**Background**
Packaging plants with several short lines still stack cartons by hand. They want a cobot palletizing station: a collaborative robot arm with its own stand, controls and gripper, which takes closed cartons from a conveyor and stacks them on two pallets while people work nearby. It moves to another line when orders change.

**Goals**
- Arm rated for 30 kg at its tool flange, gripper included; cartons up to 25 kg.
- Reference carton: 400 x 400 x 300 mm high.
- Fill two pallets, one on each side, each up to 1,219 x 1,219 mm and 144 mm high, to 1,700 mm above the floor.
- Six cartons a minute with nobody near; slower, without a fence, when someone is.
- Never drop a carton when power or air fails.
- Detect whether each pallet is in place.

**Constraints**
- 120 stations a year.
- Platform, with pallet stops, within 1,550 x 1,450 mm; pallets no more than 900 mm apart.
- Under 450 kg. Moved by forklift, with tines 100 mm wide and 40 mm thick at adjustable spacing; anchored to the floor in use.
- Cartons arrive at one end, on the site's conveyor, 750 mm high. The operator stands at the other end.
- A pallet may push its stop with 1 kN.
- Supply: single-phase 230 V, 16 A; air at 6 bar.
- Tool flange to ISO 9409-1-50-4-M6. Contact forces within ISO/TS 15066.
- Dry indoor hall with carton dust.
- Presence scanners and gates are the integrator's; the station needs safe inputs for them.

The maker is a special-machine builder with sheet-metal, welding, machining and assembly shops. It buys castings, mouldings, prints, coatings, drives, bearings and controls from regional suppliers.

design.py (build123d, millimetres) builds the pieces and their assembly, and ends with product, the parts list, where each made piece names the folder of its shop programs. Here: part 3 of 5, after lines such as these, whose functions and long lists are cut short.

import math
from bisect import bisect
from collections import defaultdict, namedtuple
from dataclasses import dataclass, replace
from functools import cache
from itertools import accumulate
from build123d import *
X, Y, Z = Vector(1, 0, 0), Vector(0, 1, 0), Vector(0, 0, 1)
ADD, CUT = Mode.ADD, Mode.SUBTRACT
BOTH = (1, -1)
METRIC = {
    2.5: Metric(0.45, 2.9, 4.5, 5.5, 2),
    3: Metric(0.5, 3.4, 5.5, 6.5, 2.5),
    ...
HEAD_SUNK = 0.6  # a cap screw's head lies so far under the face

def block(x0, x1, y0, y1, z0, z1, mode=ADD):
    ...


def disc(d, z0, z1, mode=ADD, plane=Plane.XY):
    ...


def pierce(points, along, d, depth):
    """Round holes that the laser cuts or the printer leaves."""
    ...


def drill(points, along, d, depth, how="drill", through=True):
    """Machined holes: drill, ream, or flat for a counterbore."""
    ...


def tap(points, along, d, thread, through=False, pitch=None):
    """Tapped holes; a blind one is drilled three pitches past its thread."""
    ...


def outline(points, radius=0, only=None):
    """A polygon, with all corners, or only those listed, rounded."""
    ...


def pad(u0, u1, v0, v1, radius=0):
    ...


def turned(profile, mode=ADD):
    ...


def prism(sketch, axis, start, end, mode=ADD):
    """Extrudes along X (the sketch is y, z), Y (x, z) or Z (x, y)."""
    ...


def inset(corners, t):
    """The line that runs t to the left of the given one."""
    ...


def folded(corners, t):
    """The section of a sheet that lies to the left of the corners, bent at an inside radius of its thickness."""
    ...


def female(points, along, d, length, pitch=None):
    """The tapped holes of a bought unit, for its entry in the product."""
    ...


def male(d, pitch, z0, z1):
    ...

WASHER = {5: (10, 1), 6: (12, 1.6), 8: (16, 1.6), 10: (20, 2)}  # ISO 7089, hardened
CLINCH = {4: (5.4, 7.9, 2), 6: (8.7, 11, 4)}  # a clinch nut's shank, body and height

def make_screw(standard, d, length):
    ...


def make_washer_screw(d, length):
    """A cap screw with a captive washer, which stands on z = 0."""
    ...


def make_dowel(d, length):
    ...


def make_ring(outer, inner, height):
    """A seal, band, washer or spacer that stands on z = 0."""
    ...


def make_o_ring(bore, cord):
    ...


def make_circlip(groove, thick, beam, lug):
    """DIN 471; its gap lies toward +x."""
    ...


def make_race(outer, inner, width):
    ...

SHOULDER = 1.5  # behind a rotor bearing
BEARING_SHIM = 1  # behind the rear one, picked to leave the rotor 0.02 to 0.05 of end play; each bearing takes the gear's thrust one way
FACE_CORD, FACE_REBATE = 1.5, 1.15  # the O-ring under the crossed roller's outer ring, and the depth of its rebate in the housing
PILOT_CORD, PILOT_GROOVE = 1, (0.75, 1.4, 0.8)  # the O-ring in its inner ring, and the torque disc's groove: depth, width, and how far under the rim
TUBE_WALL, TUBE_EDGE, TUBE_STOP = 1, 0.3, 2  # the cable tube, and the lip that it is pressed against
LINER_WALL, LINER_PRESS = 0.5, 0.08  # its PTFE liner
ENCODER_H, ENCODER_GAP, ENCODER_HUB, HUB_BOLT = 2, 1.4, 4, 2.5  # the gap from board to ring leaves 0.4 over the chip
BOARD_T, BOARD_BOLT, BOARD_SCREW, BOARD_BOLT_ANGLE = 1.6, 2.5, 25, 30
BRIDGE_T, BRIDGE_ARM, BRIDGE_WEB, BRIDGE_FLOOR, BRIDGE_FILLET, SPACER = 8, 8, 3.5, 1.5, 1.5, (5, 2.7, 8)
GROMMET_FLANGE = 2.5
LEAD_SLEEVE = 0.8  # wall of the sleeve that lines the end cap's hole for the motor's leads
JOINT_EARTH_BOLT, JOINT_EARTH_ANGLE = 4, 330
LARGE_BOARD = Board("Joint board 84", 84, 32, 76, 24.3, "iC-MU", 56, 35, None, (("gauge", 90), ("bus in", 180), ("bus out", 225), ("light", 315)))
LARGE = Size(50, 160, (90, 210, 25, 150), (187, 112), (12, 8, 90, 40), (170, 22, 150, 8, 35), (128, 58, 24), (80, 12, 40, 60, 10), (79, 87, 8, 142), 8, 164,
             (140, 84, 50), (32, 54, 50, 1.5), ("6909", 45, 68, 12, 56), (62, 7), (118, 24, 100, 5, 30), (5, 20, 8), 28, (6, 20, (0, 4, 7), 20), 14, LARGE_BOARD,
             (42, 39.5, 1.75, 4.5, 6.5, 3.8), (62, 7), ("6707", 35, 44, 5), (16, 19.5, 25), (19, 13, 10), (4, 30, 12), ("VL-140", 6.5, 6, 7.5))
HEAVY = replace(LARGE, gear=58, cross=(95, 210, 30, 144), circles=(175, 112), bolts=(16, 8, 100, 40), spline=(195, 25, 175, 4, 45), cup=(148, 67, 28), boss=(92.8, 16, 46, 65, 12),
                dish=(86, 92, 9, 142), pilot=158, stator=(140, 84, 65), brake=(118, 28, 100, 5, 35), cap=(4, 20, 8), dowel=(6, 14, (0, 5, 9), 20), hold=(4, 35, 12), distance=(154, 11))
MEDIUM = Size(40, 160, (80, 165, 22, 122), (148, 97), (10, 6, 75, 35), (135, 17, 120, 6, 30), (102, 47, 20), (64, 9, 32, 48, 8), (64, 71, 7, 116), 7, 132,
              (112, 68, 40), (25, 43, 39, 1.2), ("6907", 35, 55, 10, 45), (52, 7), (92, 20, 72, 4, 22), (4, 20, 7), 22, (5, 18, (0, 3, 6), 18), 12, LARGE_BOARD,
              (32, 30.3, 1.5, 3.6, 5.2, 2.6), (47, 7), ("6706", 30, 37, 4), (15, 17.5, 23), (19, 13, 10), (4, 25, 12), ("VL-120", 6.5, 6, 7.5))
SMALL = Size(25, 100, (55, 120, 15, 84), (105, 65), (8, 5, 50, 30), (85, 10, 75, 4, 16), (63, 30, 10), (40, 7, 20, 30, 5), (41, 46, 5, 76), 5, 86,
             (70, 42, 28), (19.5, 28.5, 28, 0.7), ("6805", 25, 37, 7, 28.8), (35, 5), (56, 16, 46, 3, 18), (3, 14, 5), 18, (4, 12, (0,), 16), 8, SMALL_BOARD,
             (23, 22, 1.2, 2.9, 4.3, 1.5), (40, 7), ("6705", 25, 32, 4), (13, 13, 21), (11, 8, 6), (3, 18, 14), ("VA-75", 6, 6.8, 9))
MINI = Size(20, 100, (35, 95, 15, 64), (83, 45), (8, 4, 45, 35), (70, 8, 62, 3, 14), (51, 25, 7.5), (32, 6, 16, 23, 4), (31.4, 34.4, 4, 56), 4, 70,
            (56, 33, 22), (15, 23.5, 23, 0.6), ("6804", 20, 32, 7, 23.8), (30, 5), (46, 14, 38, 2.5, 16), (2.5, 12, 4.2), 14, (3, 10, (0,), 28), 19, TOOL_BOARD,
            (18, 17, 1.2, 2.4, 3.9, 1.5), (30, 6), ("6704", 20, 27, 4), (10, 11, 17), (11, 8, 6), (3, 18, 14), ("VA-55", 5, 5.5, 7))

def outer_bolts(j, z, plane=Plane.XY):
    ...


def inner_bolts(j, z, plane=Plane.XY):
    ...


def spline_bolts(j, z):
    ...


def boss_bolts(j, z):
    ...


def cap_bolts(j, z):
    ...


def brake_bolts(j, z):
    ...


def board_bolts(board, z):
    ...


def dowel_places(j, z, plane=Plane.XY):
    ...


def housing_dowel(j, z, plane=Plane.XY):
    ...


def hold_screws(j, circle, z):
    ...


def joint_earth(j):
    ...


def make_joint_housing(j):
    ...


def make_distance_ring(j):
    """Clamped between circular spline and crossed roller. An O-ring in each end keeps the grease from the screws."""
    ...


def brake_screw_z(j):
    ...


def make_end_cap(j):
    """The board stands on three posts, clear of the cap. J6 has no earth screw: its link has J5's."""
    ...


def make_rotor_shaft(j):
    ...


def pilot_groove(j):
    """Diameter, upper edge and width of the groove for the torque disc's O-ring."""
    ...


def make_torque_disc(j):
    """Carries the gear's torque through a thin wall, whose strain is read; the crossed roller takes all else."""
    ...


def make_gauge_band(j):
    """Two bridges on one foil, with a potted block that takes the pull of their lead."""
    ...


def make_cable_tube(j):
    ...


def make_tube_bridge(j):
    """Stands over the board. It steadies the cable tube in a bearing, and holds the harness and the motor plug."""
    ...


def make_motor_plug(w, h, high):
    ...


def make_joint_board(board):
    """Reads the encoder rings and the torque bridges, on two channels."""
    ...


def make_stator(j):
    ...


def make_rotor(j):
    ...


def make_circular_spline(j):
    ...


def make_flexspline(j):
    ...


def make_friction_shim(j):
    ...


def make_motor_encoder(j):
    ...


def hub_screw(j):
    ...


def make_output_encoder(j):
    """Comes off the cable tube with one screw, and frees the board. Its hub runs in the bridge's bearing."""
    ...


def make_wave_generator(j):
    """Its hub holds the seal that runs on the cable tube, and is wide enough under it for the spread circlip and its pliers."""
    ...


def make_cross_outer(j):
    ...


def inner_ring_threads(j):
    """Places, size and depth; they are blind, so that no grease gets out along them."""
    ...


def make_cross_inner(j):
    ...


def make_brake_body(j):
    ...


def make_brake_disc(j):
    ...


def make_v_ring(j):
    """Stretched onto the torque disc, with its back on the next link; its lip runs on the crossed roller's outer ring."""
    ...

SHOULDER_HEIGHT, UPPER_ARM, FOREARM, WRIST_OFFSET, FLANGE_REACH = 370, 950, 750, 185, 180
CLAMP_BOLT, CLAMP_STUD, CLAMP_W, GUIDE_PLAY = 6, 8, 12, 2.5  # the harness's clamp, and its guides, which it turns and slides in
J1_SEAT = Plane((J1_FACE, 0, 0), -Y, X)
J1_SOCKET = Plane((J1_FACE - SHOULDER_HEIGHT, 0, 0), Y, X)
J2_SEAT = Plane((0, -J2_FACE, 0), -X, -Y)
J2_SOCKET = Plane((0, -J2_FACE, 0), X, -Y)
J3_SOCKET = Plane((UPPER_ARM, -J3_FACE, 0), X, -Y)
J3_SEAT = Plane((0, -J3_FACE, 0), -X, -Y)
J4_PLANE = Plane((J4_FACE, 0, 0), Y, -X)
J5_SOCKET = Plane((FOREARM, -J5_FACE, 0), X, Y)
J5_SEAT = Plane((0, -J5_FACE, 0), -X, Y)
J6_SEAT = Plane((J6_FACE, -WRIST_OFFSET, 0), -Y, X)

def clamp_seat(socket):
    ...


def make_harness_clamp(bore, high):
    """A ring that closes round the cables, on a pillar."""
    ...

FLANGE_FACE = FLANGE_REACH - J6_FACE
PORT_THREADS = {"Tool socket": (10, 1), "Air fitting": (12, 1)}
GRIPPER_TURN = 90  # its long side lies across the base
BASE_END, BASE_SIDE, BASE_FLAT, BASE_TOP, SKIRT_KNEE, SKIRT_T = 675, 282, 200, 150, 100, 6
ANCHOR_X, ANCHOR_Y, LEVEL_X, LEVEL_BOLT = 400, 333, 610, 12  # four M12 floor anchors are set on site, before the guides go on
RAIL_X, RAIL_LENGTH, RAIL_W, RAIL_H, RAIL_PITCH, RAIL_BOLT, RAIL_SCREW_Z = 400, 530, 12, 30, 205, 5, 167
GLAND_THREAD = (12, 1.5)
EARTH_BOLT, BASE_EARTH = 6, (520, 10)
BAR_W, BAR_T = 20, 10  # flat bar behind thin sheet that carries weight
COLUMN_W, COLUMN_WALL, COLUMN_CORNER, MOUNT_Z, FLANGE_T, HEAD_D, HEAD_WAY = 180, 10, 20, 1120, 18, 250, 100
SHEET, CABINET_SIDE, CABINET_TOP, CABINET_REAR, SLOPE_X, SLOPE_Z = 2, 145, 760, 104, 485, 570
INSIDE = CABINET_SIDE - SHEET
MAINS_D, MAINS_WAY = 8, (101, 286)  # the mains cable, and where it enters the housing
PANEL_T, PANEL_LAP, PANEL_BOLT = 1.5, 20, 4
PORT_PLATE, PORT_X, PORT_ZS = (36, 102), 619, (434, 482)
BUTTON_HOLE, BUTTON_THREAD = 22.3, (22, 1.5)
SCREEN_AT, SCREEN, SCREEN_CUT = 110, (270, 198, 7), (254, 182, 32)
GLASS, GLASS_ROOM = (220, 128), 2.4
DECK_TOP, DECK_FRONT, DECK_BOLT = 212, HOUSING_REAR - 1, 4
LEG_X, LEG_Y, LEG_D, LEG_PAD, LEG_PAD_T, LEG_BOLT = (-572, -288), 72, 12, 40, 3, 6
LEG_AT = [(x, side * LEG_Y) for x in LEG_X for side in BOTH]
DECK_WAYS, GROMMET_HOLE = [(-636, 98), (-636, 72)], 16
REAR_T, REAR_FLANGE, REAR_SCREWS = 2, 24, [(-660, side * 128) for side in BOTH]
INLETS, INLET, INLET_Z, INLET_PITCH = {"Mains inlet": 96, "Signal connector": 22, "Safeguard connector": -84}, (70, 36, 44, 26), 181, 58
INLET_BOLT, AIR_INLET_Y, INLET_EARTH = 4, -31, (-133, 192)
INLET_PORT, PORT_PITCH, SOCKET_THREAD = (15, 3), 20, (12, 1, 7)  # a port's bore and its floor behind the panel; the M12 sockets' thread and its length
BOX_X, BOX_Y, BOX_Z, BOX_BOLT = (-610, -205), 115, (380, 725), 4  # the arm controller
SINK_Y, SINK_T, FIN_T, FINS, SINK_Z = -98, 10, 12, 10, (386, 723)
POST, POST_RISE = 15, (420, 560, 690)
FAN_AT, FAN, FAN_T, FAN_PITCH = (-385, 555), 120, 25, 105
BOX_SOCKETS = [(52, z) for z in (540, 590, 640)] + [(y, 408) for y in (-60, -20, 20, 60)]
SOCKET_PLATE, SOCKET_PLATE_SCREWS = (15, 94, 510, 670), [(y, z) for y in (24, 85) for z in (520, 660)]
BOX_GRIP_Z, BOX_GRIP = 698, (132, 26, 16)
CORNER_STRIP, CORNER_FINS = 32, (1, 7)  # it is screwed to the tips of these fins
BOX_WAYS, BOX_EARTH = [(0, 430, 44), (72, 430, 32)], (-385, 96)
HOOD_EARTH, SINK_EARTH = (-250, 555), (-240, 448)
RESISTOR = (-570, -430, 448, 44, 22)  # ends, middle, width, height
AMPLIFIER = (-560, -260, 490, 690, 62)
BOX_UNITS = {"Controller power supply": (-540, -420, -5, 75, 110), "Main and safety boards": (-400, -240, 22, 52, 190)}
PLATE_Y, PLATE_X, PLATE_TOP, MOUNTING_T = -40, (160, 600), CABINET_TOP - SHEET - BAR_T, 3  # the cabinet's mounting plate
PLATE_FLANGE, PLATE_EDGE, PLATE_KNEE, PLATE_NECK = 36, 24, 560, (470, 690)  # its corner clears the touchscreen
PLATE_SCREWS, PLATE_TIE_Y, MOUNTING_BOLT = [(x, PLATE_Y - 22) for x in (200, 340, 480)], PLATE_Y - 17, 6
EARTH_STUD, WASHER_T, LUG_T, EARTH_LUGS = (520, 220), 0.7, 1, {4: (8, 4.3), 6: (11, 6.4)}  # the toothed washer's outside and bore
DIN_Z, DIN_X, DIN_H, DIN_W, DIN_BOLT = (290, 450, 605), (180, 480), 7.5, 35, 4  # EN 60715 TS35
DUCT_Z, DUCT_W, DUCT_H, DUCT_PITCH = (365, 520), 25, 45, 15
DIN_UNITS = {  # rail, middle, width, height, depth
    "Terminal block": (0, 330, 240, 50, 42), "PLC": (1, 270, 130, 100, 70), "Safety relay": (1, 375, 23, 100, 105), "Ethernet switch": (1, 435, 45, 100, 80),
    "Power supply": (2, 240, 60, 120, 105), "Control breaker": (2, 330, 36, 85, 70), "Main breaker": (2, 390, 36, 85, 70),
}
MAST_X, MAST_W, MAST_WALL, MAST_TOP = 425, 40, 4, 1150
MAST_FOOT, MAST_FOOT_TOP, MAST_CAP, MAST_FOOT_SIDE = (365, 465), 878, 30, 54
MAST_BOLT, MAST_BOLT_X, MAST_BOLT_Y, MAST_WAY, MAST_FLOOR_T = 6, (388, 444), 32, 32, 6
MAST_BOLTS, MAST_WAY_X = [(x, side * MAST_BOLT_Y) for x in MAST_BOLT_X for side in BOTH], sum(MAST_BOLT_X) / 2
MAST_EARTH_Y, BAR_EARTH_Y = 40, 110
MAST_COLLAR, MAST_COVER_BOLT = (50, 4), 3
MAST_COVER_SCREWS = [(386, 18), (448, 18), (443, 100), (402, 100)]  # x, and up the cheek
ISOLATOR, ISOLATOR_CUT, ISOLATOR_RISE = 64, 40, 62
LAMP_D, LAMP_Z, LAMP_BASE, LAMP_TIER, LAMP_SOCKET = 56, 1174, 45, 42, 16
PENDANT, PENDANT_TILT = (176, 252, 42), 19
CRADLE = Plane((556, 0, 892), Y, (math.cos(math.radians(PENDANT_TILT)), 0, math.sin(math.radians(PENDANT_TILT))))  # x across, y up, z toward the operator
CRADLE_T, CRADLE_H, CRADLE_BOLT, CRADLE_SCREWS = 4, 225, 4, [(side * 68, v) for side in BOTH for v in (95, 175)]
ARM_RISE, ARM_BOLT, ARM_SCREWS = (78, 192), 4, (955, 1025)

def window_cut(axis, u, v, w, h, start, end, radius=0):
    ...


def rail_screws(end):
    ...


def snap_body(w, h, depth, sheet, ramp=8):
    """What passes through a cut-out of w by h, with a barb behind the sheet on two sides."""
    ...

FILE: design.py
def make_port_plate():
    w, h = PORT_PLATE
    with BuildPart() as plate:
        prism(pad(PORT_X - w / 2, PORT_X + w / 2, sum(PORT_ZS) / 2 - h / 2, sum(PORT_ZS) / 2 + h / 2, 3), Y, 0, PANEL_T)
        pierce([(PORT_X, 0, z) for z in PORT_ZS], Y, BUTTON_HOLE, PANEL_T)
    return plate.part


BUTTON_HEADS = {
    "socket": [(28, 0), (28, 4), (25, 4), (25, 14, 2), (0, 14)],
    "button": [(30, 0), (30, 8, 1), (24, 8), (24, 12, 1), (0, 12)],
    "stop": [(29, 0), (29, 12), (22, 14), (22, 22), (40, 24), (40, 31, 2), (26, 37), (0, 38)],
    "lamp": [(LAMP_D, 0, 1), (LAMP_D, LAMP_BASE), (0, LAMP_BASE)],
}
BARREL, CONTACTS = 14, 36


def make_panel_device(head):
    with BuildPart() as device:
        turned([(0, -CONTACTS), (19, -CONTACTS), (19, -BARREL), (BUTTON_THREAD[0], -BARREL), (BUTTON_THREAD[0], 0), *BUTTON_HEADS[head]])
    return device.part


def make_touchscreen():
    w, h, thick = SCREEN
    with BuildPart() as screen:
        prism(pad(-w / 2, w / 2, -h / 2, h / 2, 7), Z, 0, thick)
        snap_body(*SCREEN_CUT, SHEET)
        window_cut(Z, 0, 0, *(side + GLASS_ROOM for side in GLASS), thick - 1, thick)
    return screen.part


def make_glass(w, h):
    with BuildPart() as glass:
        block(-w / 2, w / 2, -h / 2, h / 2, 0, 1)
    return glass.part


def make_deck_cover():
    line = [(CABINET_SIDE, BASE_TOP + 0.5), (CABINET_SIDE, DECK_TOP), (-CABINET_SIDE, DECK_TOP), (-CABINET_SIDE, BASE_TOP + 0.5)]
    with BuildPart() as deck:
        prism(folded(line, SHEET), X, 2 * REAR_T - BASE_END, DECK_FRONT)
        pierce([(x, y, DECK_TOP) for x, y in LEG_AT], -Z, METRIC[LEG_BOLT].clear, SHEET)
        pierce([(x, y, DECK_TOP) for x, y in DECK_WAYS], -Z, GROMMET_HOLE, SHEET)
        for side in BOTH:
            pierce([(x, side * CABINET_SIDE, z) for x, z in rail_screws(-1)], Y * -side, METRIC[RAIL_BOLT].clear, SHEET)
        pierce([(x, y, DECK_TOP) for x, y in REAR_SCREWS], -Z, CLINCH[DECK_BOLT][0], SHEET)
    return deck.part


def make_cross_bar():
    """Lies under the deck at the controller's legs, and under the cabinet's top at the mast."""
    half = INSIDE - SHEET
    with BuildPart() as bar:
        block(-BAR_W / 2, BAR_W / 2, -half, half, -BAR_T, 0)
        drill([(0, side * y, 0) for y in (LEG_Y, MAST_BOLT_Y) for side in BOTH], -Z, METRIC[LEG_BOLT].clear, BAR_T)
        tap([(0, BAR_EARTH_Y, 0)], -Z, EARTH_BOLT, BAR_T, True)
        tap([(0, PLATE_TIE_Y, 0)], -Z, MOUNTING_BOLT, BAR_T, True)
    return bar.part


def make_controller_runner():
    with BuildPart() as bar:
        block(BOX_X[0] + 2 * SHEET, BOX_X[1] - 2 * SHEET, -BAR_W / 2, BAR_W / 2, -BAR_T, 0)
        drill([(x, 0, 0) for x in LEG_X], -Z, METRIC[LEG_BOLT].clear, BAR_T)
    return bar.part


def inlet_screws(y):
    return [(y + side * INLET_PITCH / 2, INLET_Z) for side in BOTH]


def make_connector_panel():
    top = DECK_TOP + REAR_T
    with BuildPart() as panel:
        prism(folded([(REAR_FLANGE - BASE_END, top), (-BASE_END, top), (-BASE_END, BASE_TOP + 1)], REAR_T), Y, -CABINET_SIDE, CABINET_SIDE)
        pierce([(x, y, top) for x, y in REAR_SCREWS], -Z, METRIC[DECK_BOLT].clear, REAR_T)
        for y in INLETS.values():
            window_cut(X, y, INLET_Z, *INLET[2:], -BASE_END, REAR_T - BASE_END, 2)
            pierce([(-BASE_END, u, v) for u, v in inlet_screws(y)], X, METRIC[INLET_BOLT].clear, REAR_T)
        pierce([(-BASE_END, AIR_INLET_Y, INLET_Z)], X, PORT_THREADS["Air fitting"][0] + 0.3, REAR_T)
        pierce([(-BASE_END, *INLET_EARTH)], X, METRIC[EARTH_BOLT].clear, REAR_T)
    return panel.part


def inlet_ports(count, z):
    return [((k - (count - 1) / 2) * PORT_PITCH, 0, z) for k in range(count)]


def make_inlet(ports):
    (w, h, cut_w, cut_h), (bore, floor) = INLET, INLET_PORT
    with BuildPart() as inlet:
        prism(pad(-w / 2, w / 2, -h / 2, h / 2, 4), Z, 0, 4)
        prism(pad(0.5 - cut_w / 2, cut_w / 2 - 0.5, 0.5 - cut_h / 2, cut_h / 2 - 0.5, 3), Z, -14, 9)
        pierce([(side * INLET_PITCH / 2, 0, 0) for side in BOTH], Z, METRIC[4].clear, 4)
        pierce(inlet_ports(ports, -floor), Z, bore, 12)
        if ports > 1:
            pierce(inlet_ports(ports, -floor), -Z, SOCKET_THREAD[0], SOCKET_THREAD[2])
    return inlet.part


def make_bridging_plug():
    """Closes both channels of the protective stop where no gate, curtain or scanner is plugged in"""
    (d, _, long), grip = SOCKET_THREAD, INLET_PORT[0] - 1
    with BuildPart() as plug:
        turned([(0, 1 - long), (d, 1 - long), (d, 0), (grip, 0), (grip, 22, 2), (0, 22)])
    return plug.part


def make_grommet(hole, bore, sheet, behind=2):
    lip = hole + min(1.5, hole / 10)
    with BuildPart() as grommet:
        turned([(bore, -sheet - behind), (lip, -sheet - behind), (lip, -sheet), (hole, -sheet), (hole, 0), (hole + 5, 0), (hole + 5, GROMMET_FLANGE, 1), (bore, GROMMET_FLANGE)])
    return grommet.part


def make_cord_grip():
    """Its two halves close on the mains cable as it is pushed into its hole"""
    shank, end = GROMMET_HOLE - 0.1, -SHEET - 4
    with BuildPart() as grip:
        turned([(MAINS_D, end), (shank - 1, end), (GROMMET_HOLE + 0.8, -SHEET), (shank, -SHEET), (shank, 0), (GROMMET_HOLE + 3, 0), (GROMMET_HOLE + 3, 4, 1), (MAINS_D, 4)])
    return grip.part


def make_cable_bush(hole, length):
    shank = round(1.025 * hole, 1)
    with BuildPart() as bush:
        turned([(hole - 5, -length), (shank, -length, 0.8), (shank, 0), (hole + 3, 0), (hole + 3, 2, 0.8), (hole - 5, 2)])
    return bush.part


def make_cable_gland():
    with BuildPart() as gland:
        turned([(6, -8), (GLAND_THREAD[0], -8), (GLAND_THREAD[0], 0), (14, 0), (14, 19, 3), (6, 19)])
        for z in (0, 8):
            with BuildSketch(Plane.XY.offset(z)):
                RegularPolygon(7.5, 6, major_radius=False)
                Circle(6, mode=CUT)
            extrude(amount=5)
    return gland.part


def make_leg_pad():
    with BuildPart() as plate:
        prism(pad(-LEG_PAD / 2, LEG_PAD / 2, -LEG_PAD / 2, LEG_PAD / 2, 3), Z, 0, LEG_PAD_T)
        disc(METRIC[LEG_BOLT].clear, 0, LEG_PAD_T, CUT)
    return plate.part


LEG_LENGTH = BOX_Z[0] - BAR_T - DECK_TOP - LEG_PAD_T


def make_controller_leg():
    with BuildPart() as leg:
        disc(LEG_D, 0, LEG_LENGTH)
        tap([(0, 0, 0)], Z, LEG_BOLT, 12)
        tap([(0, 0, LEG_LENGTH)], -Z, LEG_BOLT, 12)
    return leg.part


BOX_IN = (BOX_X[0] + SHEET, BOX_X[1] - SHEET)
POST_Y, SINK_MID = BOX_Y - SHEET - POST / 2, SINK_Y + SINK_T / 2
POST_X = (BOX_IN[0] + POST / 2, BOX_IN[1] - POST / 2)
HOOD_SCREW_Z, HOOD_SCREW_X = (400, 706), (-570, -245)
FAN_SCREWS = [(FAN_AT[0] + u * FAN_PITCH / 2, FAN_AT[1] + v * FAN_PITCH / 2) for u in BOTH for v in BOTH]
AMPLIFIER_SCREWS = [(x, z) for x in (AMPLIFIER[0] - 10, AMPLIFIER[1] + 10) for z in (AMPLIFIER[2] + 28, AMPLIFIER[3] - 28)]


def unit_screws(name):
    x0, x1, y0, y1, _ = BOX_UNITS[name]
    return [(x, (y0 + y1) / 2) for x in (x0 + 15, x1 - 15)]


def make_controller_chassis():
    top = BOX_Z[1] - SHEET
    with BuildPart() as chassis:
        prism(folded([(BOX_X[0], top), (BOX_X[0], BOX_Z[0]), (BOX_X[1], BOX_Z[0]), (BOX_X[1], top)], SHEET), Y, -BOX_Y, BOX_Y - SHEET)
        prism(outline([(BOX_Y - SHEET, top), (BOX_Y - 3 * SHEET, top), (BOX_Y - SHEET, top - 2 * SHEET)]), X, *BOX_X, CUT)
        pierce([(x, y, BOX_Z[0]) for x, y in (*LEG_AT, BOX_EARTH)], Z, METRIC[LEG_BOLT].clear, SHEET)
        pierce([(x, y, BOX_Z[0]) for name in BOX_UNITS for x, y in unit_screws(name)], Z, METRIC[BOX_BOLT].clear, SHEET)
        for x, along in zip(BOX_X, (X, -X)):
            pierce([(x, y, z) for y in (SINK_MID, POST_Y) for z in POST_RISE], along, METRIC[BOX_BOLT].clear, SHEET)
        pierce([(BOX_X[0], y, z) for y, z in BOX_SOCKETS], X, BUTTON_HOLE, SHEET)
        pierce([(BOX_X[0], y, z) for y, z in SOCKET_PLATE_SCREWS], X, CLINCH[BOX_BOLT][0], SHEET)
        window_cut(X, 0, BOX_GRIP_Z, BOX_GRIP[0] - 8, BOX_GRIP[1] - 8, BOX_X[0], BOX_IN[0])
        for y, z, d in BOX_WAYS:
            pierce([(BOX_X[1], y, z)], -X, d, SHEET)
    return chassis.part


def on_socket_plate(z):
    return SOCKET_PLATE[2] < z < SOCKET_PLATE[3]


def make_socket_plate():
    with BuildPart() as plate:
        prism(pad(*SOCKET_PLATE, 4), X, -SHEET, 0)
        pierce([(0, y, z) for y, z in BOX_SOCKETS if on_socket_plate(z)], -X, BUTTON_HOLE, SHEET)
        pierce([(0, y, z) for y, z in SOCKET_PLATE_SCREWS], -X, METRIC[BOX_BOLT].clear, SHEET)
    return plate.part


def make_controller_hood():
    with BuildPart() as hood:
        prism(folded([(BOX_Y, BOX_Z[0]), (BOX_Y, BOX_Z[1]), (-BOX_Y, BOX_Z[1])], SHEET), X, *BOX_X)
        pierce([(x, BOX_Y, z) for x, z in FAN_SCREWS + [(x, z) for x in POST_X for z in HOOD_SCREW_Z]], -Y, METRIC[BOX_BOLT].clear, SHEET)
        pierce([(x, SINK_MID, BOX_Z[1]) for x in HOOD_SCREW_X], -Z, METRIC[BOX_BOLT].clear, SHEET)
        pierce([(HOOD_EARTH[0], BOX_Y, HOOD_EARTH[1])], -Y, EARTH_BOLT, SHEET)
        with BuildSketch(Plane.XZ.offset(-BOX_Y)):
            with Locations(*[(FAN_AT[0] + u, FAN_AT[1] + v) for u in (-55, 55) for v in (-118, 118)]):
                with GridLocations(0, 12, 1, 5):
                    SlotOverall(90, 6)
            with Locations(FAN_AT):
                for k in range(-4, 5):
                    with Locations((0, 11 * k)):
                        SlotOverall(round(2 * math.sqrt(54**2 - (11 * k) ** 2)), 6)
        extrude(amount=SHEET, mode=CUT)
    return hood.part


def fin_level(k):
    return round(SINK_Z[0] + k * (SINK_Z[1] - SINK_Z[0] - FIN_T) / (FINS - 1), 1)


def heat_sink_section():
    points = [(SINK_Y + SINK_T, SINK_Z[1]), (SINK_Y + SINK_T, SINK_Z[0])]
    for k in range(FINS):
        low = fin_level(k)
        points += [(SINK_Y, low)] * (k > 0) + [(-BOX_Y, low), (-BOX_Y, low + FIN_T)] + [(SINK_Y, low + FIN_T)] * (k < FINS - 1)
    return points


STRIP_X = (BOX_X[0] + CORNER_STRIP / 2, BOX_X[1] - CORNER_STRIP / 2)
STRIP_SCREW_Z = [fin_level(k) + FIN_T / 2 for k in CORNER_FINS]
RESISTOR_SCREWS = [(RESISTOR[0] - 8, RESISTOR[2]), (RESISTOR[1] + 8, RESISTOR[2])]


def make_heat_sink():
    with BuildPart() as sink:
        prism(outline(heat_sink_section()), X, *BOX_IN)
        for x, along in zip(BOX_IN, (X, -X)):
            tap([(x, SINK_MID, z) for z in POST_RISE], along, BOX_BOLT, 10)
        tap([(x, SINK_MID, SINK_Z[1]) for x in HOOD_SCREW_X], -Z, BOX_BOLT, 10)
        tap([(x, SINK_Y + SINK_T, z) for x, z in AMPLIFIER_SCREWS + RESISTOR_SCREWS], -Y, BOX_BOLT, SINK_T, True)
        tap([(SINK_EARTH[0], SINK_Y + SINK_T, SINK_EARTH[1])], -Y, EARTH_BOLT, SINK_T, True)
        tap([(x, -BOX_Y, z) for x in STRIP_X for z in STRIP_SCREW_Z], Y, BOX_BOLT, 10)
    return sink.part


def make_corner_strip():
    """Covers the tips of the fins beside their sawn ends."""
    with BuildPart() as strip:
        prism(pad(-CORNER_STRIP / 2, CORNER_STRIP / 2, *BOX_Z, 3), Y, -SHEET, 0)
        pierce([(0, 0, z) for z in STRIP_SCREW_Z], -Y, METRIC[BOX_BOLT].clear, SHEET)
    return strip.part


def make_braking_resistor():
    x0, x1, z, wide, high = RESISTOR
    back = SINK_Y + SINK_T
    with BuildPart() as resistor:
        block(x0 - 14, x1 + 14, back, back + 3, z - wide / 2, z + wide / 2)
        prism(pad(back, back + high, z - wide / 2, z + wide / 2, 2), X, x0, x1)
        pierce([(x, back, z) for x, z in RESISTOR_SCREWS], Y, METRIC[BOX_BOLT].clear, 3)
    return resistor.part


def make_corner_post():
    with BuildPart() as post:
        block(-POST / 2, POST / 2, -POST / 2, POST / 2, SINK_Z[0], SINK_Z[1] - 4)
        tap([(-POST / 2, 0, z) for z in POST_RISE], X, BOX_BOLT, POST, True)
        tap([(0, POST / 2, z) for z in HOOD_SCREW_Z], -Y, BOX_BOLT, POST, True)
    return post.part


def make_amplifier():
    x0, x1, z0, z1, deep = AMPLIFIER
    back = SINK_Y + SINK_T
    with BuildPart() as unit:
        block(x0 - 20, x1 + 20, back, back + 3, z0, z1)
        block(x0, x1, back, back + deep, z0, z1)
        for k in range(6):
            block(x0 + 15 + 47 * k, x0 + 50 + 47 * k, back + 25, back + 50, z0 - 12, z0)
        pierce([(x, back, z) for x, z in AMPLIFIER_SCREWS], Y, METRIC[BOX_BOLT].clear, 3)
    return unit.part


def make_box_unit(name):
    x0, x1, y0, y1, high = BOX_UNITS[name]
    floor = BOX_Z[0] + SHEET
    with BuildPart() as unit:
        block(x0, x1, y0, y1, floor, floor + high)
        pierce([(x, y, floor) for x, y in unit_screws(name)], Z, BOX_BOLT, 10)
    return unit.part


def fan_holes():
    return [(u * FAN_PITCH / 2, v * FAN_PITCH / 2, 0) for u in BOTH for v in BOTH]


def make_fan():
    with BuildPart() as fan:
        prism(pad(-FAN / 2, FAN / 2, -FAN / 2, FAN / 2, 6), Z, 0, FAN_T)
        disc(FAN - 5, 0, FAN_T, CUT)
        disc(44, 0, FAN_T - 2)
        with PolarLocations(0, 2):
            with Locations(Rot(0, 0, 45), Rot(0, 0, 135)):
                Box(FAN / 2, 5, 3, align=(Align.MIN, Align.CENTER, Align.MIN))
        pierce(fan_holes(), Z, BOX_BOLT, FAN_T)
    return fan.part


def din_screws(z):
    return [(x, z) for x in (DIN_X[0] + 12, DIN_X[1] - 12)]


PLATE_NUTS = {DIN_BOLT: [place for level in DIN_Z + DUCT_Z for place in din_screws(level)], EARTH_BOLT: [EARTH_STUD]}


def make_mounting_plate():
    """A tray, screwed to the base and to the bars under the cabinet's top."""
    lip, right = PLATE_Y - PLATE_FLANGE, PLATE_X[1]
    with BuildPart() as plate:
        prism(folded([(lip, BASE_TOP), (PLATE_Y, BASE_TOP), (PLATE_Y, PLATE_TOP), (lip, PLATE_TOP)], MOUNTING_T), X, *PLATE_X)
        prism(outline([(right, PLATE_KNEE), (right, PLATE_TOP), (PLATE_NECK[0], PLATE_TOP), PLATE_NECK]), Y, lip, PLATE_Y, CUT)
        for x, out, top in zip(PLATE_X, (-1, 1), (PLATE_TOP, PLATE_KNEE)):
            edge = x + 3 * MOUNTING_T * out
            prism(folded([(edge, PLATE_Y - PLATE_EDGE), (edge, PLATE_Y), (x, PLATE_Y)][::out], MOUNTING_T), Z, BASE_TOP + 15, top - 15)
        pierce([(x, y, BASE_TOP) for x, y in PLATE_SCREWS], Z, METRIC[MOUNTING_BOLT].clear, MOUNTING_T)
        pierce([(x, PLATE_TIE_Y, PLATE_TOP) for x in MAST_BOLT_X], -Z, METRIC[MOUNTING_BOLT].clear + 1, MOUNTING_T)
        for d, places in PLATE_NUTS.items():
            pierce([(x, PLATE_Y, z) for x, z in places], -Y, CLINCH[d][0], MOUNTING_T)
    return plate.part


def make_din_rail():
    half = [(0, 13.5), (DIN_H - 1, 13.5), (DIN_H - 1, DIN_W / 2), (DIN_H, DIN_W / 2), (DIN_H, 12.5), (1, 12.5)]
    with BuildPart() as rail:
        prism(outline(half + [(y, -z) for y, z in half[::-1]]), X, *DIN_X)
        pierce([(x, 0, z) for x, z in din_screws(0)], Y, METRIC[DIN_BOLT].clear, 1)
    return rail.part


def make_wiring_duct():
    with BuildPart() as duct:
        block(*DIN_X, 0, DUCT_H, -DUCT_W / 2, DUCT_W / 2)
        block(*DIN_X, 2, DUCT_H, 1.5 - DUCT_W / 2, DUCT_W / 2 - 1.5, CUT)
        with Locations(*[(x, DUCT_H / 2 + 8, 0) for x in range(DIN_X[0] + DUCT_PITCH, DIN_X[1], DUCT_PITCH)]):
            Box(7, DUCT_H, DUCT_W, mode=CUT)
        pierce([(x, 0, z) for x, z in din_screws(0)], Y, METRIC[DIN_BOLT].clear, 2)
    return duct.part


def make_din_unit(name):
    _, _, w, h, deep = DIN_UNITS[name]
    with BuildPart() as unit:
        block(-w / 2, w / 2, 4, DIN_H + 0.7 * deep, -h / 2, h / 2)
        block(-w / 2, w / 2, DIN_H, DIN_H + deep, -0.3 * h, 0.3 * h)
        block(-w / 2, w / 2, DIN_H - 1, DIN_H, -DIN_W / 2, DIN_W / 2, CUT)
        block(-w / 2, w / 2, 4, DIN_H, -15, 15, CUT)
    return unit.part


MAST_LINE = [(MAST_FOOT[1], CABINET_TOP), (MAST_X + MAST_CAP, MAST_FOOT_TOP), (MAST_X - MAST_CAP, MAST_FOOT_TOP), (MAST_FOOT[0], CABINET_TOP)]
MAST_RISE = MAST_FOOT_TOP - CABINET_TOP
MAST_FRONT = Plane((MAST_FOOT[1], 0, CABINET_TOP), Y, (MAST_RISE, 0, MAST_FOOT[1] - MAST_X - MAST_CAP))
MAST_BACK = Plane((MAST_FOOT[0], 0, CABINET_TOP + 0.5), -Y, (-MAST_RISE, 0, MAST_X - MAST_CAP - MAST_FOOT[0]))
MAST_TAPER = math.atan2(MAST_FOOT_SIDE - MAST_CAP, MAST_RISE - 2 * SHEET)


def make_mast_foot():
    """Front and top of the taper under the mast."""
    shoulder = MAST_FOOT_TOP - 2 * SHEET
    with BuildPart() as foot:
        prism(folded([(MAST_FOOT[1], CABINET_TOP + 0.5), *MAST_LINE[1:3]], SHEET), Y, -MAST_FOOT_SIDE, MAST_FOOT_SIDE)
        for side in BOTH:
            prism(outline([(side * y, z) for y, z in ((MAST_FOOT_SIDE, CABINET_TOP), (MAST_CAP, shoulder), (MAST_CAP, MAST_FOOT_TOP), (MAST_FOOT_SIDE, MAST_FOOT_TOP))]), X, *MAST_FOOT, CUT)
        extrude(MAST_FRONT * pad(-ISOLATOR_CUT / 2, ISOLATOR_CUT / 2, ISOLATOR_RISE - ISOLATOR_CUT / 2, ISOLATOR_RISE + ISOLATOR_CUT / 2), SHEET + 1, both=True, mode=CUT)
        pierce([(MAST_X, 0, MAST_FOOT_TOP)], -Z, MAST_WAY - 4, SHEET)
    return foot.part


def make_mast_back():
    slant, low, high = (MAST_RISE - SHEET - 0.5) / MAST_BACK.y_dir.Z, MAST_FOOT_SIDE - 0.1, MAST_CAP - 0.4
    with BuildPart() as back:
        prism(outline([(low, 0), (high, slant), (-high, slant), (-low, 0)]), Z, -SHEET, 0)
    return back.part


def cover_outline(grow):
    """Round the mast cover's screws."""
    return outline(inset(MAST_COVER_SCREWS[-1:] + MAST_COVER_SCREWS + MAST_COVER_SCREWS[:1], -grow)[1:-1], 3)


def make_mast_cheek(opened):
    """The one on the +y side has a window to the isolator's terminals."""
    slant = (MAST_RISE - 2 * SHEET) / math.cos(MAST_TAPER)
    with BuildPart() as cheek:
        prism(outline([(MAST_FOOT[0], 0), (MAST_FOOT[1], 0), (MAST_X + MAST_CAP, slant), (MAST_X - MAST_CAP - 1, slant)]), Z, 0, SHEET)
        if opened:
            prism(cover_outline(-6), Z, 0, SHEET, CUT)
            tap([(x, up, 0) for x, up in MAST_COVER_SCREWS], Z, MAST_COVER_BOLT, SHEET, True)
    return cheek.part


def make_mast_cover():
    with BuildPart() as lid:
        prism(cover_outline(6), Z, -SHEET, 0)
        pierce([(x, up, 0) for x, up in MAST_COVER_SCREWS], -Z, METRIC[MAST_COVER_BOLT].clear, SHEET)
    return lid.part


def make_mast_collar():
    (wide, thick), half = MAST_COLLAR, MAST_W / 2 + 0.2
    with BuildPart() as collar:
        prism(pad(-wide / 2, wide / 2, -wide / 2, wide / 2, 6), Z, 0, thick)
        prism(pad(-half, half, -half, half, 2 * MAST_WALL), Z, 0, thick, CUT)
    return collar.part


def make_mast_floor():
    side = MAST_FOOT_SIDE - MAST_FLOOR_T * math.tan(MAST_TAPER) - 0.05
    with BuildPart() as floor:
        block(MAST_FOOT[0] + 3.55, MAST_FOOT[1] - 2.55, -side, side, 0, MAST_FLOOR_T)
        pierce([(MAST_WAY_X, 0, 0)], Z, MAST_WAY, MAST_FLOOR_T)
        tap([(MAST_WAY_X, MAST_EARTH_Y, 0)], Z, EARTH_BOLT, MAST_FLOOR_T, True)
        tap([(x, y, 0) for x, y in MAST_BOLTS], Z, MAST_BOLT, MAST_FLOOR_T, True)
    return floor.part


LAMP_SCREW_Z = MAST_TOP - LAMP_SOCKET / 2


def make_mast_tube():
    half = MAST_W / 2
    with BuildPart() as mast:
        prism(pad(-half, half, -half, half, 2 * MAST_WALL), Z, MAST_FOOT_TOP, MAST_TOP)
        prism(pad(MAST_WALL - half, half - MAST_WALL, MAST_WALL - half, half - MAST_WALL, MAST_WALL), Z, MAST_FOOT_TOP, MAST_TOP, CUT)
        for side in BOTH:
            tap([(0, side * half, z) for z in (*ARM_SCREWS, LAMP_SCREW_Z)], Y * -side, ARM_BOLT, MAST_WALL, True)
    return mast.part


def make_lamp_adapter():
    half = MAST_W / 2 + 0.2
    with BuildPart() as adapter:
        for z, side, corner in ((MAST_TOP, MAST_W + 6, 6), (LAMP_Z - 8, LAMP_D + 2, LAMP_D / 2 - 1), (LAMP_Z, LAMP_D + 2, LAMP_D / 2 - 1)):
            with BuildSketch(Plane.XY.offset(z)):
                RectangleRounded(side, side, corner)
        loft(ruled=True)
        prism(pad(-MAST_W / 2 - 3, MAST_W / 2 + 3, -MAST_W / 2 - 3, MAST_W / 2 + 3, 6), Z, MAST_TOP - LAMP_SOCKET, MAST_TOP)
        prism(pad(-half, half, -half, half, 3), Z, MAST_TOP - LAMP_SOCKET, MAST_TOP, CUT)
        disc(36, MAST_TOP, LAMP_Z - 4, CUT)
        disc(BUTTON_HOLE, LAMP_Z - 4, LAMP_Z, CUT)
        pierce([(0, -MAST_W, LAMP_SCREW_Z)], Y, METRIC[ARM_BOLT].clear, 2 * MAST_W)
    return adapter.part


def make_lamp_tiers(count):
    with BuildPart() as tier:
        for k in range(count):
            turned([(0, k * LAMP_TIER), (LAMP_D, k * LAMP_TIER, 0.8), (LAMP_D, (k + 1) * LAMP_TIER, 0.8), (0, (k + 1) * LAMP_TIER)])
    return tier.part


def make_isolator():
    with BuildPart() as isolator:
        prism(pad(-ISOLATOR / 2, ISOLATOR / 2, -ISOLATOR / 2, ISOLATOR / 2, 6), Z, 0, 10)
        snap_body(ISOLATOR_CUT, ISOLATOR_CUT, 34, SHEET)
    return isolator.part


def make_isolator_knob():
    with BuildPart() as knob:
        turned([(0, 10), (46, 10), (44, 19, 2), (0, 19)])
        prism(pad(-22, 22, -5, 5, 4), Z, 19, 36)
    return knob.part


def make_pendant_cradle():
    half, lip = PENDANT[0] / 2, PENDANT[2] + 1 + CRADLE_T
    with BuildPart() as cradle:
        prism(folded([(18, lip), (-CRADLE_T, lip), (-CRADLE_T, -CRADLE_T), (CRADLE_H, -CRADLE_T)], CRADLE_T), X, -half, half)
        prism(pad(-34, 34, -20, 40, 8), Z, -CRADLE_T, lip, CUT)
        prism(outline([(-50, CRADLE_H - 14), (50, CRADLE_H - 14), (66, CRADLE_H), (-66, CRADLE_H)]), Z, -CRADLE_T, 0, CUT)
        pierce([(side * (half - 10), CRADLE_H - 10, 0) for side in BOTH], -Z, 7, CRADLE_T)
        tap([(u, v, 0) for u, v in CRADLE_SCREWS], -Z, CRADLE_BOLT, CRADLE_T, True)
    return cradle.part


def make_cradle_arm(side):
    line = [(side * (PENDANT[0] / 2 - 6), -CRADLE_T), (side * MAST_W / 2, -CRADLE_T), (side * MAST_W / 2, -150)]
    with BuildPart() as arm:
        extrude(CRADLE * (Pos(0, ARM_RISE[0], 0) * (Plane.XZ * folded(line[::side], CRADLE_T))), ARM_RISE[1] - ARM_RISE[0], dir=CRADLE.y_dir)
        block(300, MAST_X - MAST_W / 2 + 4, -90, 90, CABINET_TOP, MAST_TOP, CUT)
        pierce([(MAST_X, side * MAST_W / 2, z) for z in ARM_SCREWS], Y * side, METRIC[ARM_BOLT].clear, CRADLE_T)
        pierce([CRADLE.from_local_coords((u, v, -CRADLE_T)) for u, v in CRADLE_SCREWS if u * side > 0], -CRADLE.z_dir, METRIC[CRADLE_BOLT].clear, CRADLE_T)
    return arm.part


def make_pendant():
    w, h, thick = PENDANT
    with BuildPart() as pendant:
        prism(pad(-w / 2, w / 2, 0, h, 12), Z, 0, thick)
        fillet(pendant.edges().filter_by(Plane.XY), 5)
        prism(pad(-26, 26, h - 20, h + 42, 14), Z, 0, 24)
        block(10 - w / 2, w / 2 - 10, 26, h - 12, thick - 1, thick, CUT)
        prism(pad(12 - w / 2, w / 2 - 12, 60, h - 50, 10), Z, 0, 1, CUT)  # the back is hollowed for the hand
    return pendant.part


def make_pendant_stop():
    with BuildPart() as stop:
        turned([(0, 0), (20, 0), (20, 8), (32, 9), (32, 16, 2), (20, 20), (0, 21)])
    return stop.part


# ---------------------------------------------------------------- where everything sits, and in which order it goes in

YAW, LEAN, DIP = -67, -9, 15
BASE_AT = Plane((0, 0, MOUNT_Z), Z, -Y).location * Rot(180, 0, 0)
SHOULDER_AT = Pos(0, 0, MOUNT_Z + SHOULDER_HEIGHT) * Rot(0, 0, YAW) * Rot(0, -90, 0)
UPPER_AT = SHOULDER_AT * Rot(0, LEAN, 0)
ELBOW_AT = UPPER_AT * Pos(UPPER_ARM, 0, 0) * Rot(0, 90 - LEAN + DIP, 0)
WRIST_AT = ELBOW_AT * Pos(FOREARM, 0, 0) * Rot(0, 90 - DIP, 0)
FLANGE_AT = Plane((WRIST_AT * J6_SEAT.location).position, X, -Z).location
GRIPPER_AT = FLANGE_AT * Pos(0, 0, FLANGE_FACE) * Rot(0, 0, GRIPPER_TURN)
HERE = Location()

# size, the link that holds the cartridge and where, the link on its output and where, range, angle in this pose, speed, rated and peak torque
Drive = namedtuple("Drive", "size holder seat driven socket limit pose speed rated peak")

DRIVES = {
    "J1": Drive(LARGE, "frame", BASE_AT * J1_SEAT.location, "shoulder", SHOULDER_AT * J1_SOCKET.location, 180, YAW, 80, 1090, 1530),
    "J2": Drive(HEAVY, "shoulder", SHOULDER_AT * J2_SEAT.location, "upper arm", UPPER_AT * J2_SOCKET.location, 180, -LEAN, 80, 1400, 2390),
    "J3": Drive(MEDIUM, "elbow", ELBOW_AT * J3_SEAT.location, "upper arm", UPPER_AT * J3_SOCKET.location, 270, LEAN - DIP, 120, 500, 840),
    "J4": Drive(SMALL, "forearm", ELBOW_AT * J4_PLANE.location, "elbow", ELBOW_AT * J4_PLANE.location, 190, 0, 180, 104, 204),
    "J5": Drive(SMALL, "wrist", WRIST_AT * J5_SEAT.location, "forearm", ELBOW_AT * J5_SOCKET.location, 180, 90 - DIP, 180, 104, 204),
    "J6": Drive(MINI, "wrist", WRIST_AT * J6_SEAT.location, "flange", FLANGE_AT, 225, 0, 180, 48, 107),
}
CHAIN = ["frame", "shoulder", "upper arm", "elbow", "forearm", "wrist", "flange"]

GREY, WHITE, YELLOW, RED, GREEN, BLACK = "#3c3c3e paint", "#f2f2f2 paint", "#eba712 paint", "#a81418 paint", "#1f9d2c plastic", "#141414 paint"
STEEL, THIN_STEEL, ALLOY, CAST, NYLON, STAINLESS = "mild steel S235", "steel DC01", "aluminium 6061-T6", "aluminium A356", "PA12", "stainless steel 304"

PIECES, SHAPES, PLACES, BODIES, JOINS, PARTS = {}, {}, defaultdict(list), {body: [] for body in CHAIN}, [], {}


def made(name, maker, material, finish, *sizes):
    if name not in PIECES:
        PIECES[name], SHAPES[name] = {"folder": name.lower().replace(" ", "_"), "material": material, "finish": finish}, maker(*sizes)
    return name


def bought(name, maker, sizes, what, finish=None, grams=None, material="steel C45", **more):
    if name not in PIECES:
        PIECES[name], SHAPES[name] = {"bought": what, **({"finish": finish, "grams": grams, "material": material} if grams else {}), **more}, maker(*sizes)
    return name


def place(name, at=HERE, body="frame"):
    PLACES[name].append(at.location if isinstance(at, Plane) else at)
    BODIES.setdefault(body, []).append(copy := f"{name}-{len(PLACES[name])}")
    return copy


def point(at, p):
    return (at * Pos(p)).position


def way(at, direction):
    return point(at, direction) - at.position


def numbers(v):
    return [round(c, 4) for c in v]


def put(copies, coming=None, travel=0, at=HERE):
    step = {"put": [copies] if isinstance(copies, str) else list(copies)}
    return step if coming is None else {**step, "from": numbers(way(at, Vector(coming).normalized())), "travel": travel}


def group(name, steps, coming=None, travel=0, at=HERE):
    return [{"group": name, "steps": steps}, put("@" + name, coming, travel, at)]


def join(kind, first, *others):
    JOINS.extend([first, other, kind] for other in others)


def screws(standard, d, length, points, along, at=HERE, body="frame", path=None):
    """Places screws whose shanks point along the given way, and gives their step of the order."""
    label = {"ISO4762": "Cap screw", "ISO7380": "Button screw", "ISO4026": "Levelling screw" if d == LEVEL_BOLT else "Set screw"}[standard]
    name = bought(f"{label} M{d:g}x{length}", make_screw, (standard, d, length), f"{standard} M{d:g}x{length}")
    if standard == "ISO7380":
        PIECES[name]["finish"] = "zinc steel"
    placed = [place(name, at * Plane(p, z_dir=-along).location, body) for p in points]
    return {**put(placed), "path": path} if path else put(placed, -along, length + 3, at)


def washer_screws(d, length, points, along, at, body):
    """The same for screws whose hardened washers keep their heads out of a casting."""
    what = f"cap screw M{d}x{length} class 12.9 with captive hardened washer, DIN 6900"
    name = bought(f"Washer screw M{d}x{length}", make_washer_screw, (d, length), what, "blackened steel", round(d * d * (length + 2.5 * d) / 162), "bolt steel 23MnB4", threads=male(d, METRIC[d].pitch, 0, WASHER[d][1] - length))
    return put([place(name, at * Plane(p, z_dir=-along).location, body) for p in points], -along, length + 3, at)


def sealing_screws(d, length, points, along, at, body):
    """The same for screws whose holes lead into the grease."""
    what = f"self-sealing cap screw M{d}x{length} class 12.9, with an O-ring under its head"
    name = bought(f"Sealing screw M{d}x{length}", make_screw, ("ISO4762", d, length), what, "blackened steel", round(d * d * (length + 2 * d) / 162, 1), "bolt steel 23MnB4", threads=male(d, METRIC[d].pitch, 0, -length))
    return put([place(name, at * Plane(p, z_dir=-along).location, body) for p in points], -along, length + 3, at)


def o_ring(bore, cord):
    return bought(f"O-ring {bore}x{cord}", make_o_ring, (bore, cord), f"ORING {bore}x{cord}")


def dowel(d, length, at, body):
    return place(bought(f"Dowel {d}x{length}", make_dowel, (d, length), f"ISO2338 {d}x{length}"), at, body)


JOINT_RATINGS = {  # motor; grams of stator, rotor, circular spline, flexspline, wave generator, crossed roller, brake, rotor bearing
    58: ("2.7 kW 12 Nm", 5070, 1240, 2150, 750, 1800, 5700, 2000, 132),
    50: ("2 kW 9 Nm", 3900, 950, 1500, 480, 1200, 4900, 1700, 132),
    40: ("1.3 kW 4 Nm", 1900, 520, 750, 260, 690, 2600, 800, 78),
    25: ("400 W 1.3 Nm", 520, 120, 180, 70, 170, 1000, 230, 22),
    20: ("190 W 0.6 Nm", 270, 60, 110, 40, 100, 620, 130, 17),
}
# J2's and J3's brakes hold at least one and a half times their load. J1's holds no weight, and has lighter springs, so that the cups keep the carton when it closes.
BRAKES = {"J1": "6 Nm 12 W", "J2": "12 Nm 16 W", "J3": "4 Nm 12 W", "J4": "2 Nm 8 W", "J5": "2 Nm 8 W", "J6": "1 Nm 6 W"}
STEADY_GRAMS = {"6707": 15, "6706": 8, "6705": 7, "6704": 6}


# The arm's screws are class 12.9, set with threadlocker. Each crossed roller is ordered with the holes as drawn, each flexspline with its boss tapped,
# each wave generator with its hub, and J2's circular spline with four small holes between its own sixteen.
# The gear's pilots are bored and turned to IT6, and its run-out is checked before the bridge goes on.
# Each gear is packed for life with lithium strain wave grease, NLGI 2, before the torque disc closes it: 320, 220, 130, 30 and 16 g from size 58 down.
# Two lip seals, two O-rings (four at J2), the crossed roller's own seal and the sealing screws on the flexspline's boss keep it in.
def cartridge(axis):
    """One joint, built on the bench. Gives the steps that build it, seat it in its link and screw it down."""
    j, holder, seat, driven, socket, *_ = DRIVES[axis]
    n, spin = j.gear, f"{axis} rotor"
    power, *grams = JOINT_RATINGS[n]
    motor, reducer = f"frameless servo motor {j.stator[0]} x {j.stator[2]}, 200 V {power}", f"strain wave reducer size {n}, {j.ratio}:1"
    roller, brake_name = "crossed roller bearing {}x{}x{} with mounting holes, sealed".format(*j.cross), f"spring-applied brake 24 V {BRAKES[axis]}"
    number, bore, outside, width, split_d = j.bearing
    ball, weight, brake_size = f"deep-groove ball bearing {number}-2RS C3", grams[7], f"{n} light" if axis == "J1" else n
    fixed, turning, output = (lambda name, at=HERE: place(name, seat * at, holder)), (lambda name, at=HERE: place(name, seat * at, spin)), (lambda name, at=HERE: place(name, socket * at, driven))
    lift = lambda z: Pos(0, 0, z)
    kin = LARGE if j is HEAVY else j  # J2 has J1's bridge, encoders, lip seals and small parts
    m, behind_brake = kin.gear, lift(j.cap_top - kin.cap_top)

    housing = fixed(made(f"Joint housing {n}", make_joint_housing, *(("cast iron", "blackened steel") if kin is LARGE else (ALLOY, "aluminium")), j))
    cap = fixed(made(f"End cap {n}", make_end_cap, ALLOY, "aluminium", j))
    shaft = turning(made(f"Rotor shaft {n}", make_rotor_shaft, "steel C45", "steel", j))
    dish = output(made(f"Torque disc {n}", make_torque_disc, "alloy steel 42CrMo4", "steel", j))
    tube = output(made(f"Cable tube {n}", make_cable_tube, STAINLESS, "stainless steel", j))
    board = fixed(made(j.board.name, make_joint_board, "FR4", "green plastic", j.board), lift(j.cap_end) * Rot(180, 0, 0))
    bridge = fixed(made(f"Tube bridge {m}", make_tube_bridge, ALLOY, "aluminium", kin), behind_brake)
    stator = fixed(bought(f"Stator {n}", make_stator, (j,), motor, "copper", grams[0], "electrical steel M270-35A"))
    magnets = turning(bought(f"Rotor {n}", make_rotor, (j,), motor, "blackened steel", grams[1]))
    spline = fixed(bought(f"Circular spline {n}", make_circular_spline, (j,), reducer, "steel", grams[2]))
    cup = output(bought(f"Flexspline {n}", make_flexspline, (j,), reducer, "steel", grams[3], threads=female(boss_bolts(j, j.boss_top), -Z, j.boss[4], j.boss[1])))
    plug = turning(bought(f"Wave generator {n}", make_wave_generator, (j,), reducer, "steel", grams[4]))
    outer = fixed(bought(f"Crossed roller outer ring {n}", make_cross_outer, (j,), roller, "steel", round(grams[5] * 0.6), "bearing steel 100Cr6"))
    inner = output(bought(f"Crossed roller inner ring {n}", make_cross_inner, (j,), roller, "steel", round(grams[5] * 0.4), "bearing steel 100Cr6", threads=[t for points, d, deep in inner_ring_threads(j) for t in female(points, -Z, d, deep)]))
    brake = fixed(bought(f"Brake body {brake_size}", make_brake_body, (j,), brake_name, "zinc steel", round(grams[6] * 0.92)))
    lining = turning(bought(f"Brake disc {brake_size}", make_brake_disc, (j,), brake_name, "blackened steel", round(grams[6] * 0.08)))
    races = [(fixed(bought(f"Bearing {number} outer ring", make_race, (outside, split_d + 0.1, width), ball, "steel", round(weight * 0.6), "bearing steel 100Cr6"), lift(z)),
              turning(bought(f"Bearing {number} inner ring", make_race, (split_d, bore, width), ball, "steel", round(weight * 0.4), "bearing steel 100Cr6"), lift(z))) for z in (j.front_bearing, j.rear_bearing)]
    seal = fixed(bought(f"Shaft seal {m}", make_ring, (j.seal[0], j.seal_land, j.seal[1]), f"radial shaft seal {bore}x{j.seal[0]}x{j.seal[1]}", "black rubber", bore // 3, "rubber NBR"), lift(j.seal_z))
    v_ring = output(bought(f"V-ring {m}", make_v_ring, (j,), f"V-ring seal {j.v_ring[0]}", "black rubber", m // 3, "rubber NBR"), lift(j.cross_top))
    face_ring = fixed(o_ring(j.face_ring, FACE_CORD), lift(j.cross_z - FACE_REBATE / 2))
    pilot_ring = output(o_ring(j.pilot_ring, PILOT_CORD), lift(pilot_groove(j)[1] - pilot_groove(j)[2] / 2))
    gauges = output(bought(f"Strain gauge band {n}", make_gauge_band, (j,), f"two separate strain gauge bridges 350 ohm on a foil band {j.dish[0]}, with a potted lead", "#c07a20 plastic", 1, "PET"))
    fast = turning(bought(f"Motor encoder ring {m}", make_motor_encoder, (kin,), f"two-track multipole encoder ring {j.board.encoder_d}x{j.tail_d} on a steel carrier", "blackened steel", m * m // 70), behind_brake)
    slow = output(bought(f"Output encoder ring {m}", make_output_encoder, (kin,), f"two-track multipole encoder ring {j.board.encoder_d}x{j.tube} on a steel hub", "blackened steel", m, threads=female(hub_screw(j), -X, HUB_BOLT, ENCODER_HUB)), behind_brake)
    shim = output(bought(f"Friction shim {n}", make_friction_shim, (j,), f"diamond-coated friction shim for a size {n} flexspline", "steel", round(j.boss[0] ** 2 / 1750, 1), "spring steel"), lift(j.boss_top))
    end_shim = fixed(bought(f"Bearing shim {m}", make_ring, (outside - 0.5, split_d + 3.5, BEARING_SHIM), f"shim ring for bearing {number}, 0.8 to 1.2 thick in steps of 0.02", "steel", m // 10, "spring steel"), lift(j.flange_end + SHOULDER))
    retainer = turning(bought(f"Retaining ring {m}", make_circlip, j.retainer[1:5], f"circlip DIN 471 {j.nose_d}x{j.retainer[2]}", "blackened steel", round(j.nose_d**2 / 290, 1), "spring steel", flexible=True), lift(j.groove_z))
    tube_seal = turning(bought(f"Tube seal {m}", make_ring, (j.tube_seal[0], j.tube, j.tube_seal[1]), "radial shaft seal {}x{}x{}".format(j.tube, *j.tube_seal), "black rubber", m * m // 150, "rubber NBR"), lift(j.tube_seal_z))
    thin, journal, across, wide = j.steady
    what, raceway = f"thin-section ball bearing {thin}-2RS", (journal + across) / 2
    steady = [fixed(bought(f"Bearing {thin} outer ring", make_race, (across, raceway + 0.1, wide), what, "steel", round(STEADY_GRAMS[thin] * 0.6), "bearing steel 100Cr6"), lift(j.tube_end)),
              output(bought(f"Bearing {thin} inner ring", make_race, (raceway, journal, wide), what, "steel", round(STEADY_GRAMS[thin] * 0.4), "bearing steel 100Cr6"), lift(j.tube_end))]
    spacers = [fixed(bought("Board spacer", make_ring, SPACER, "spacer sleeve {} x {} x {}".format(*SPACER), "nickel", 0.9, "brass C360"), Pos(p)) for p in board_bolts(j.board, j.bridge_top)]
    bundle, way_d, hole = j.harness
    kind = f"split strain relief grommet {hole}, which closes on a bundle of {bundle}" if way_d == bundle else f"split grommet {hole} with a PTFE-lined bore of {way_d}, which the bundle turns in"
    grommet = fixed(bought(f"Harness grommet {m}", make_grommet, (hole, way_d, BRIDGE_FLOOR, 1), kind, "black rubber", m // 12, "rubber EPDM"), lift(j.bridge_end) * Rot(180, 0, 0))
    liner_d = j.tube - 2 * TUBE_WALL
    liner = output(bought(f"Tube liner {n}", make_ring, (liner_d + LINER_PRESS, j.liner_bore, j.tube_top - j.tube_end), f"PTFE tube {liner_d} x {LINER_WALL}, cut to length", "white plastic", round(n * n / 150), "PTFE"), lift(j.tube_end))
    sleeve = fixed(bought(f"Lead sleeve {m}", make_ring, (j.cap[2] + 0.1, j.cap[2] - 2 * LEAD_SLEEVE, j.cap_top - j.flange_end), f"push-in cable bush for a hole of {j.cap[2]}", "black rubber", round(m / 100, 1), "silicone"), Pos(j.lead_r, 0, j.flange_end))
    amps = 23 if j.board is LARGE_BOARD else 8
    socket_plug = fixed(bought(f"Motor plug {amps} A", make_motor_plug, j.plug, f"keyed snap-in socket with latching plug, 600 V {amps} A, for three phases, earth and the brake's pair", "black plastic", amps // 2, "PA6 V0"), Plane((j.lead_r, 0, j.bridge_end), Y, -Z).location)
    pins = [dowel(j.dowel[0], j.dowel[3], socket * Pos(p), driven) for p in dowel_places(j, j.cross_top)]
    key = dowel(*j.dowel[:2], seat * Pos(housing_dowel(j, -j.dowel[1] / 2)[0]), holder)

    join("press", housing, seal, key)
    join("press", shaft, races[0][1], races[1][1], plug)  # the flat carries the gear's torque, the circlip its thrust
    join("press", plug, tube_seal)
    join("press", dish, *pins, v_ring, tube)
    join("press", tube, liner)
    join("press", cap, sleeve)
    join("press", bridge, steady[0])
    join("snap", bridge, grommet, socket_plug)
    join("glue", housing, stator, races[0][0])  # a removable retaining compound keeps the outer rings from creeping round in their seats
    join("glue", cap, races[1][0])
    join("glue", shaft, magnets, fast)
    join("glue", dish, gauges)
    PARTS[axis] = dict(housing=housing, stator=stator, magnets=magnets, plug=plug, cup=cup)

    long, (hold, outer_length, disc_length) = j.output - j.tube_end + 5, j.hold
    earth = [] if j is MINI else earth_screw(Plane(seat * Plane(joint_earth(j), X, -Z).location), 6, JOINT_EARTH_BOLT, holder)
    splined = [put(spline, Z, j.output, seat)]
    if j.distance:
        distance = fixed(made(f"Distance ring {n}", make_distance_ring, ALLOY, "aluminium", j))
        under, over = (fixed(o_ring(j.face_ring, FACE_CORD), lift(z)) for z in (j.floor - FACE_REBATE / 2, j.spline_top + FACE_REBATE / 2))
        splined = [put(under, Z, j.output, seat), *splined, *group(f"{axis} distance ring", [put(distance), put(over, -Z, 10, seat)], Z, j.output, seat)]
    steps = [
        put(housing), put(key, -Z, long / 2, seat), put(stator, -Z, long / 2, seat),
        *group(f"{axis} rotor", [put(shaft), put(magnets, -Z, long / 2, seat), put(races[0], Z, long / 2, seat)], -Z, long, seat),  # each rotor bearing is pressed on by its inner ring
        *group(f"{axis} end cap", [put(cap), put(sleeve, Z, 20, seat), put(end_shim, Z, 20, seat), put(races[1], Z, 20, seat), put([brake, lining], Z, 30, seat), screws("ISO4762", *j.brake[3:], brake_bolts(j, brake_screw_z(j)), -Z, seat, holder)], -Z, 60, seat),
        screws("ISO4762", *j.cap[:2], cap_bolts(j, j.flange_end), Z, seat, holder), *earth, put(seal, Z, j.output, seat),
        *splined, screws("ISO4762", *j.spline[3:], spline_bolts(j, j.spline_heads), -Z, seat, holder),
        put(plug, Z, j.output, seat), put(retainer, Z, j.output, seat), put(tube_seal, Z, j.output, seat), put(cup, Z, j.output, seat), put(face_ring, Z, 30, seat),
        put([outer, inner], Z, 30, seat), screws("ISO4762", hold, outer_length, hold_screws(j, j.circles[0], j.cross_top - hold - HEAD_SUNK), -Z, seat, holder),
        *group(f"{axis} output", [put(dish), put(gauges, Z, 25, seat), put(tube, -Z, 25, seat), put(liner, -Z, long, seat), put(pins, Z, 25, seat),
                                  put(v_ring, -Z, long, seat), put(pilot_ring, -Z, long, seat), put(shim, -Z, long, seat)], Z, long, seat),
        screws("ISO4762", hold, disc_length, hold_screws(j, j.circles[1], j.output - hold - HEAD_SUNK), -Z, socket, driven),
        sealing_screws(j.boss[4], j.dish[2] + j.boss[1], boss_bolts(j, j.dish_top), -Z, socket, driven),
        put(fast, -Z, 25, seat), put(board, -Z, 20, seat), put(slow, -Z, 15, seat), screws("ISO4026", HUB_BOLT, ENCODER_HUB, hub_screw(j), -X, socket, driven), put(spacers, -Z, 15, seat),
        *group(f"{axis} bridge", [put(bridge), put(grommet, -Z, 10, seat), put(socket_plug, -Z, 15, seat), put(steady, Z, 10, seat)], -Z, 15, seat),
        screws("ISO4762", BOARD_BOLT, BOARD_SCREW, board_bolts(j.board, j.bridge_end), Z, seat, holder),
    ]
    return [*group(f"{axis} cartridge", steps, Z, 5 - j.plug_end, seat), screws("ISO4762", *j.bolts[1:3], outer_bolts(j, j.cross_top - j.bolts[1] - HEAD_SUNK), -Z, seat, holder)]


def output_screws(axis):
    j, _, _, driven, socket, *_ = DRIVES[axis]
    where = j.bolts[1], j.bolts[3], inner_bolts(j, j.output + j.link_wall), -Z, socket, driven
    return screws("ISO4762", *where) if driven == "flange" else washer_screws(*where)


def harness_clamp(socket, sizes, at, body, grips=False):
    bore, high = sizes[0] + GUIDE_PLAY * (not grips), sizes[1]
    title, what = ("clamp", "rubber-lined cable clamp") if grips else ("guide", "smooth split cable guide ring")
    name = bought(f"Harness {title} {high}", make_harness_clamp, (bore, high), f"{what} {bore:g} on a pillar with an M{CLAMP_BOLT} stud", "black plastic", high // 3, "PA6", threads=male(CLAMP_BOLT, METRIC[CLAMP_BOLT].pitch, 0, -CLAMP_STUD))
    moves = (socket.plane.z_dir * 25, socket.plane.x_dir * -socket.clamp, socket.plane.z_dir * 120)  # it comes through the cover's opening
    return {**put(place(name, at * clamp_seat(socket).location, body)), "path": [numbers(way(at, move)) for move in moves]}
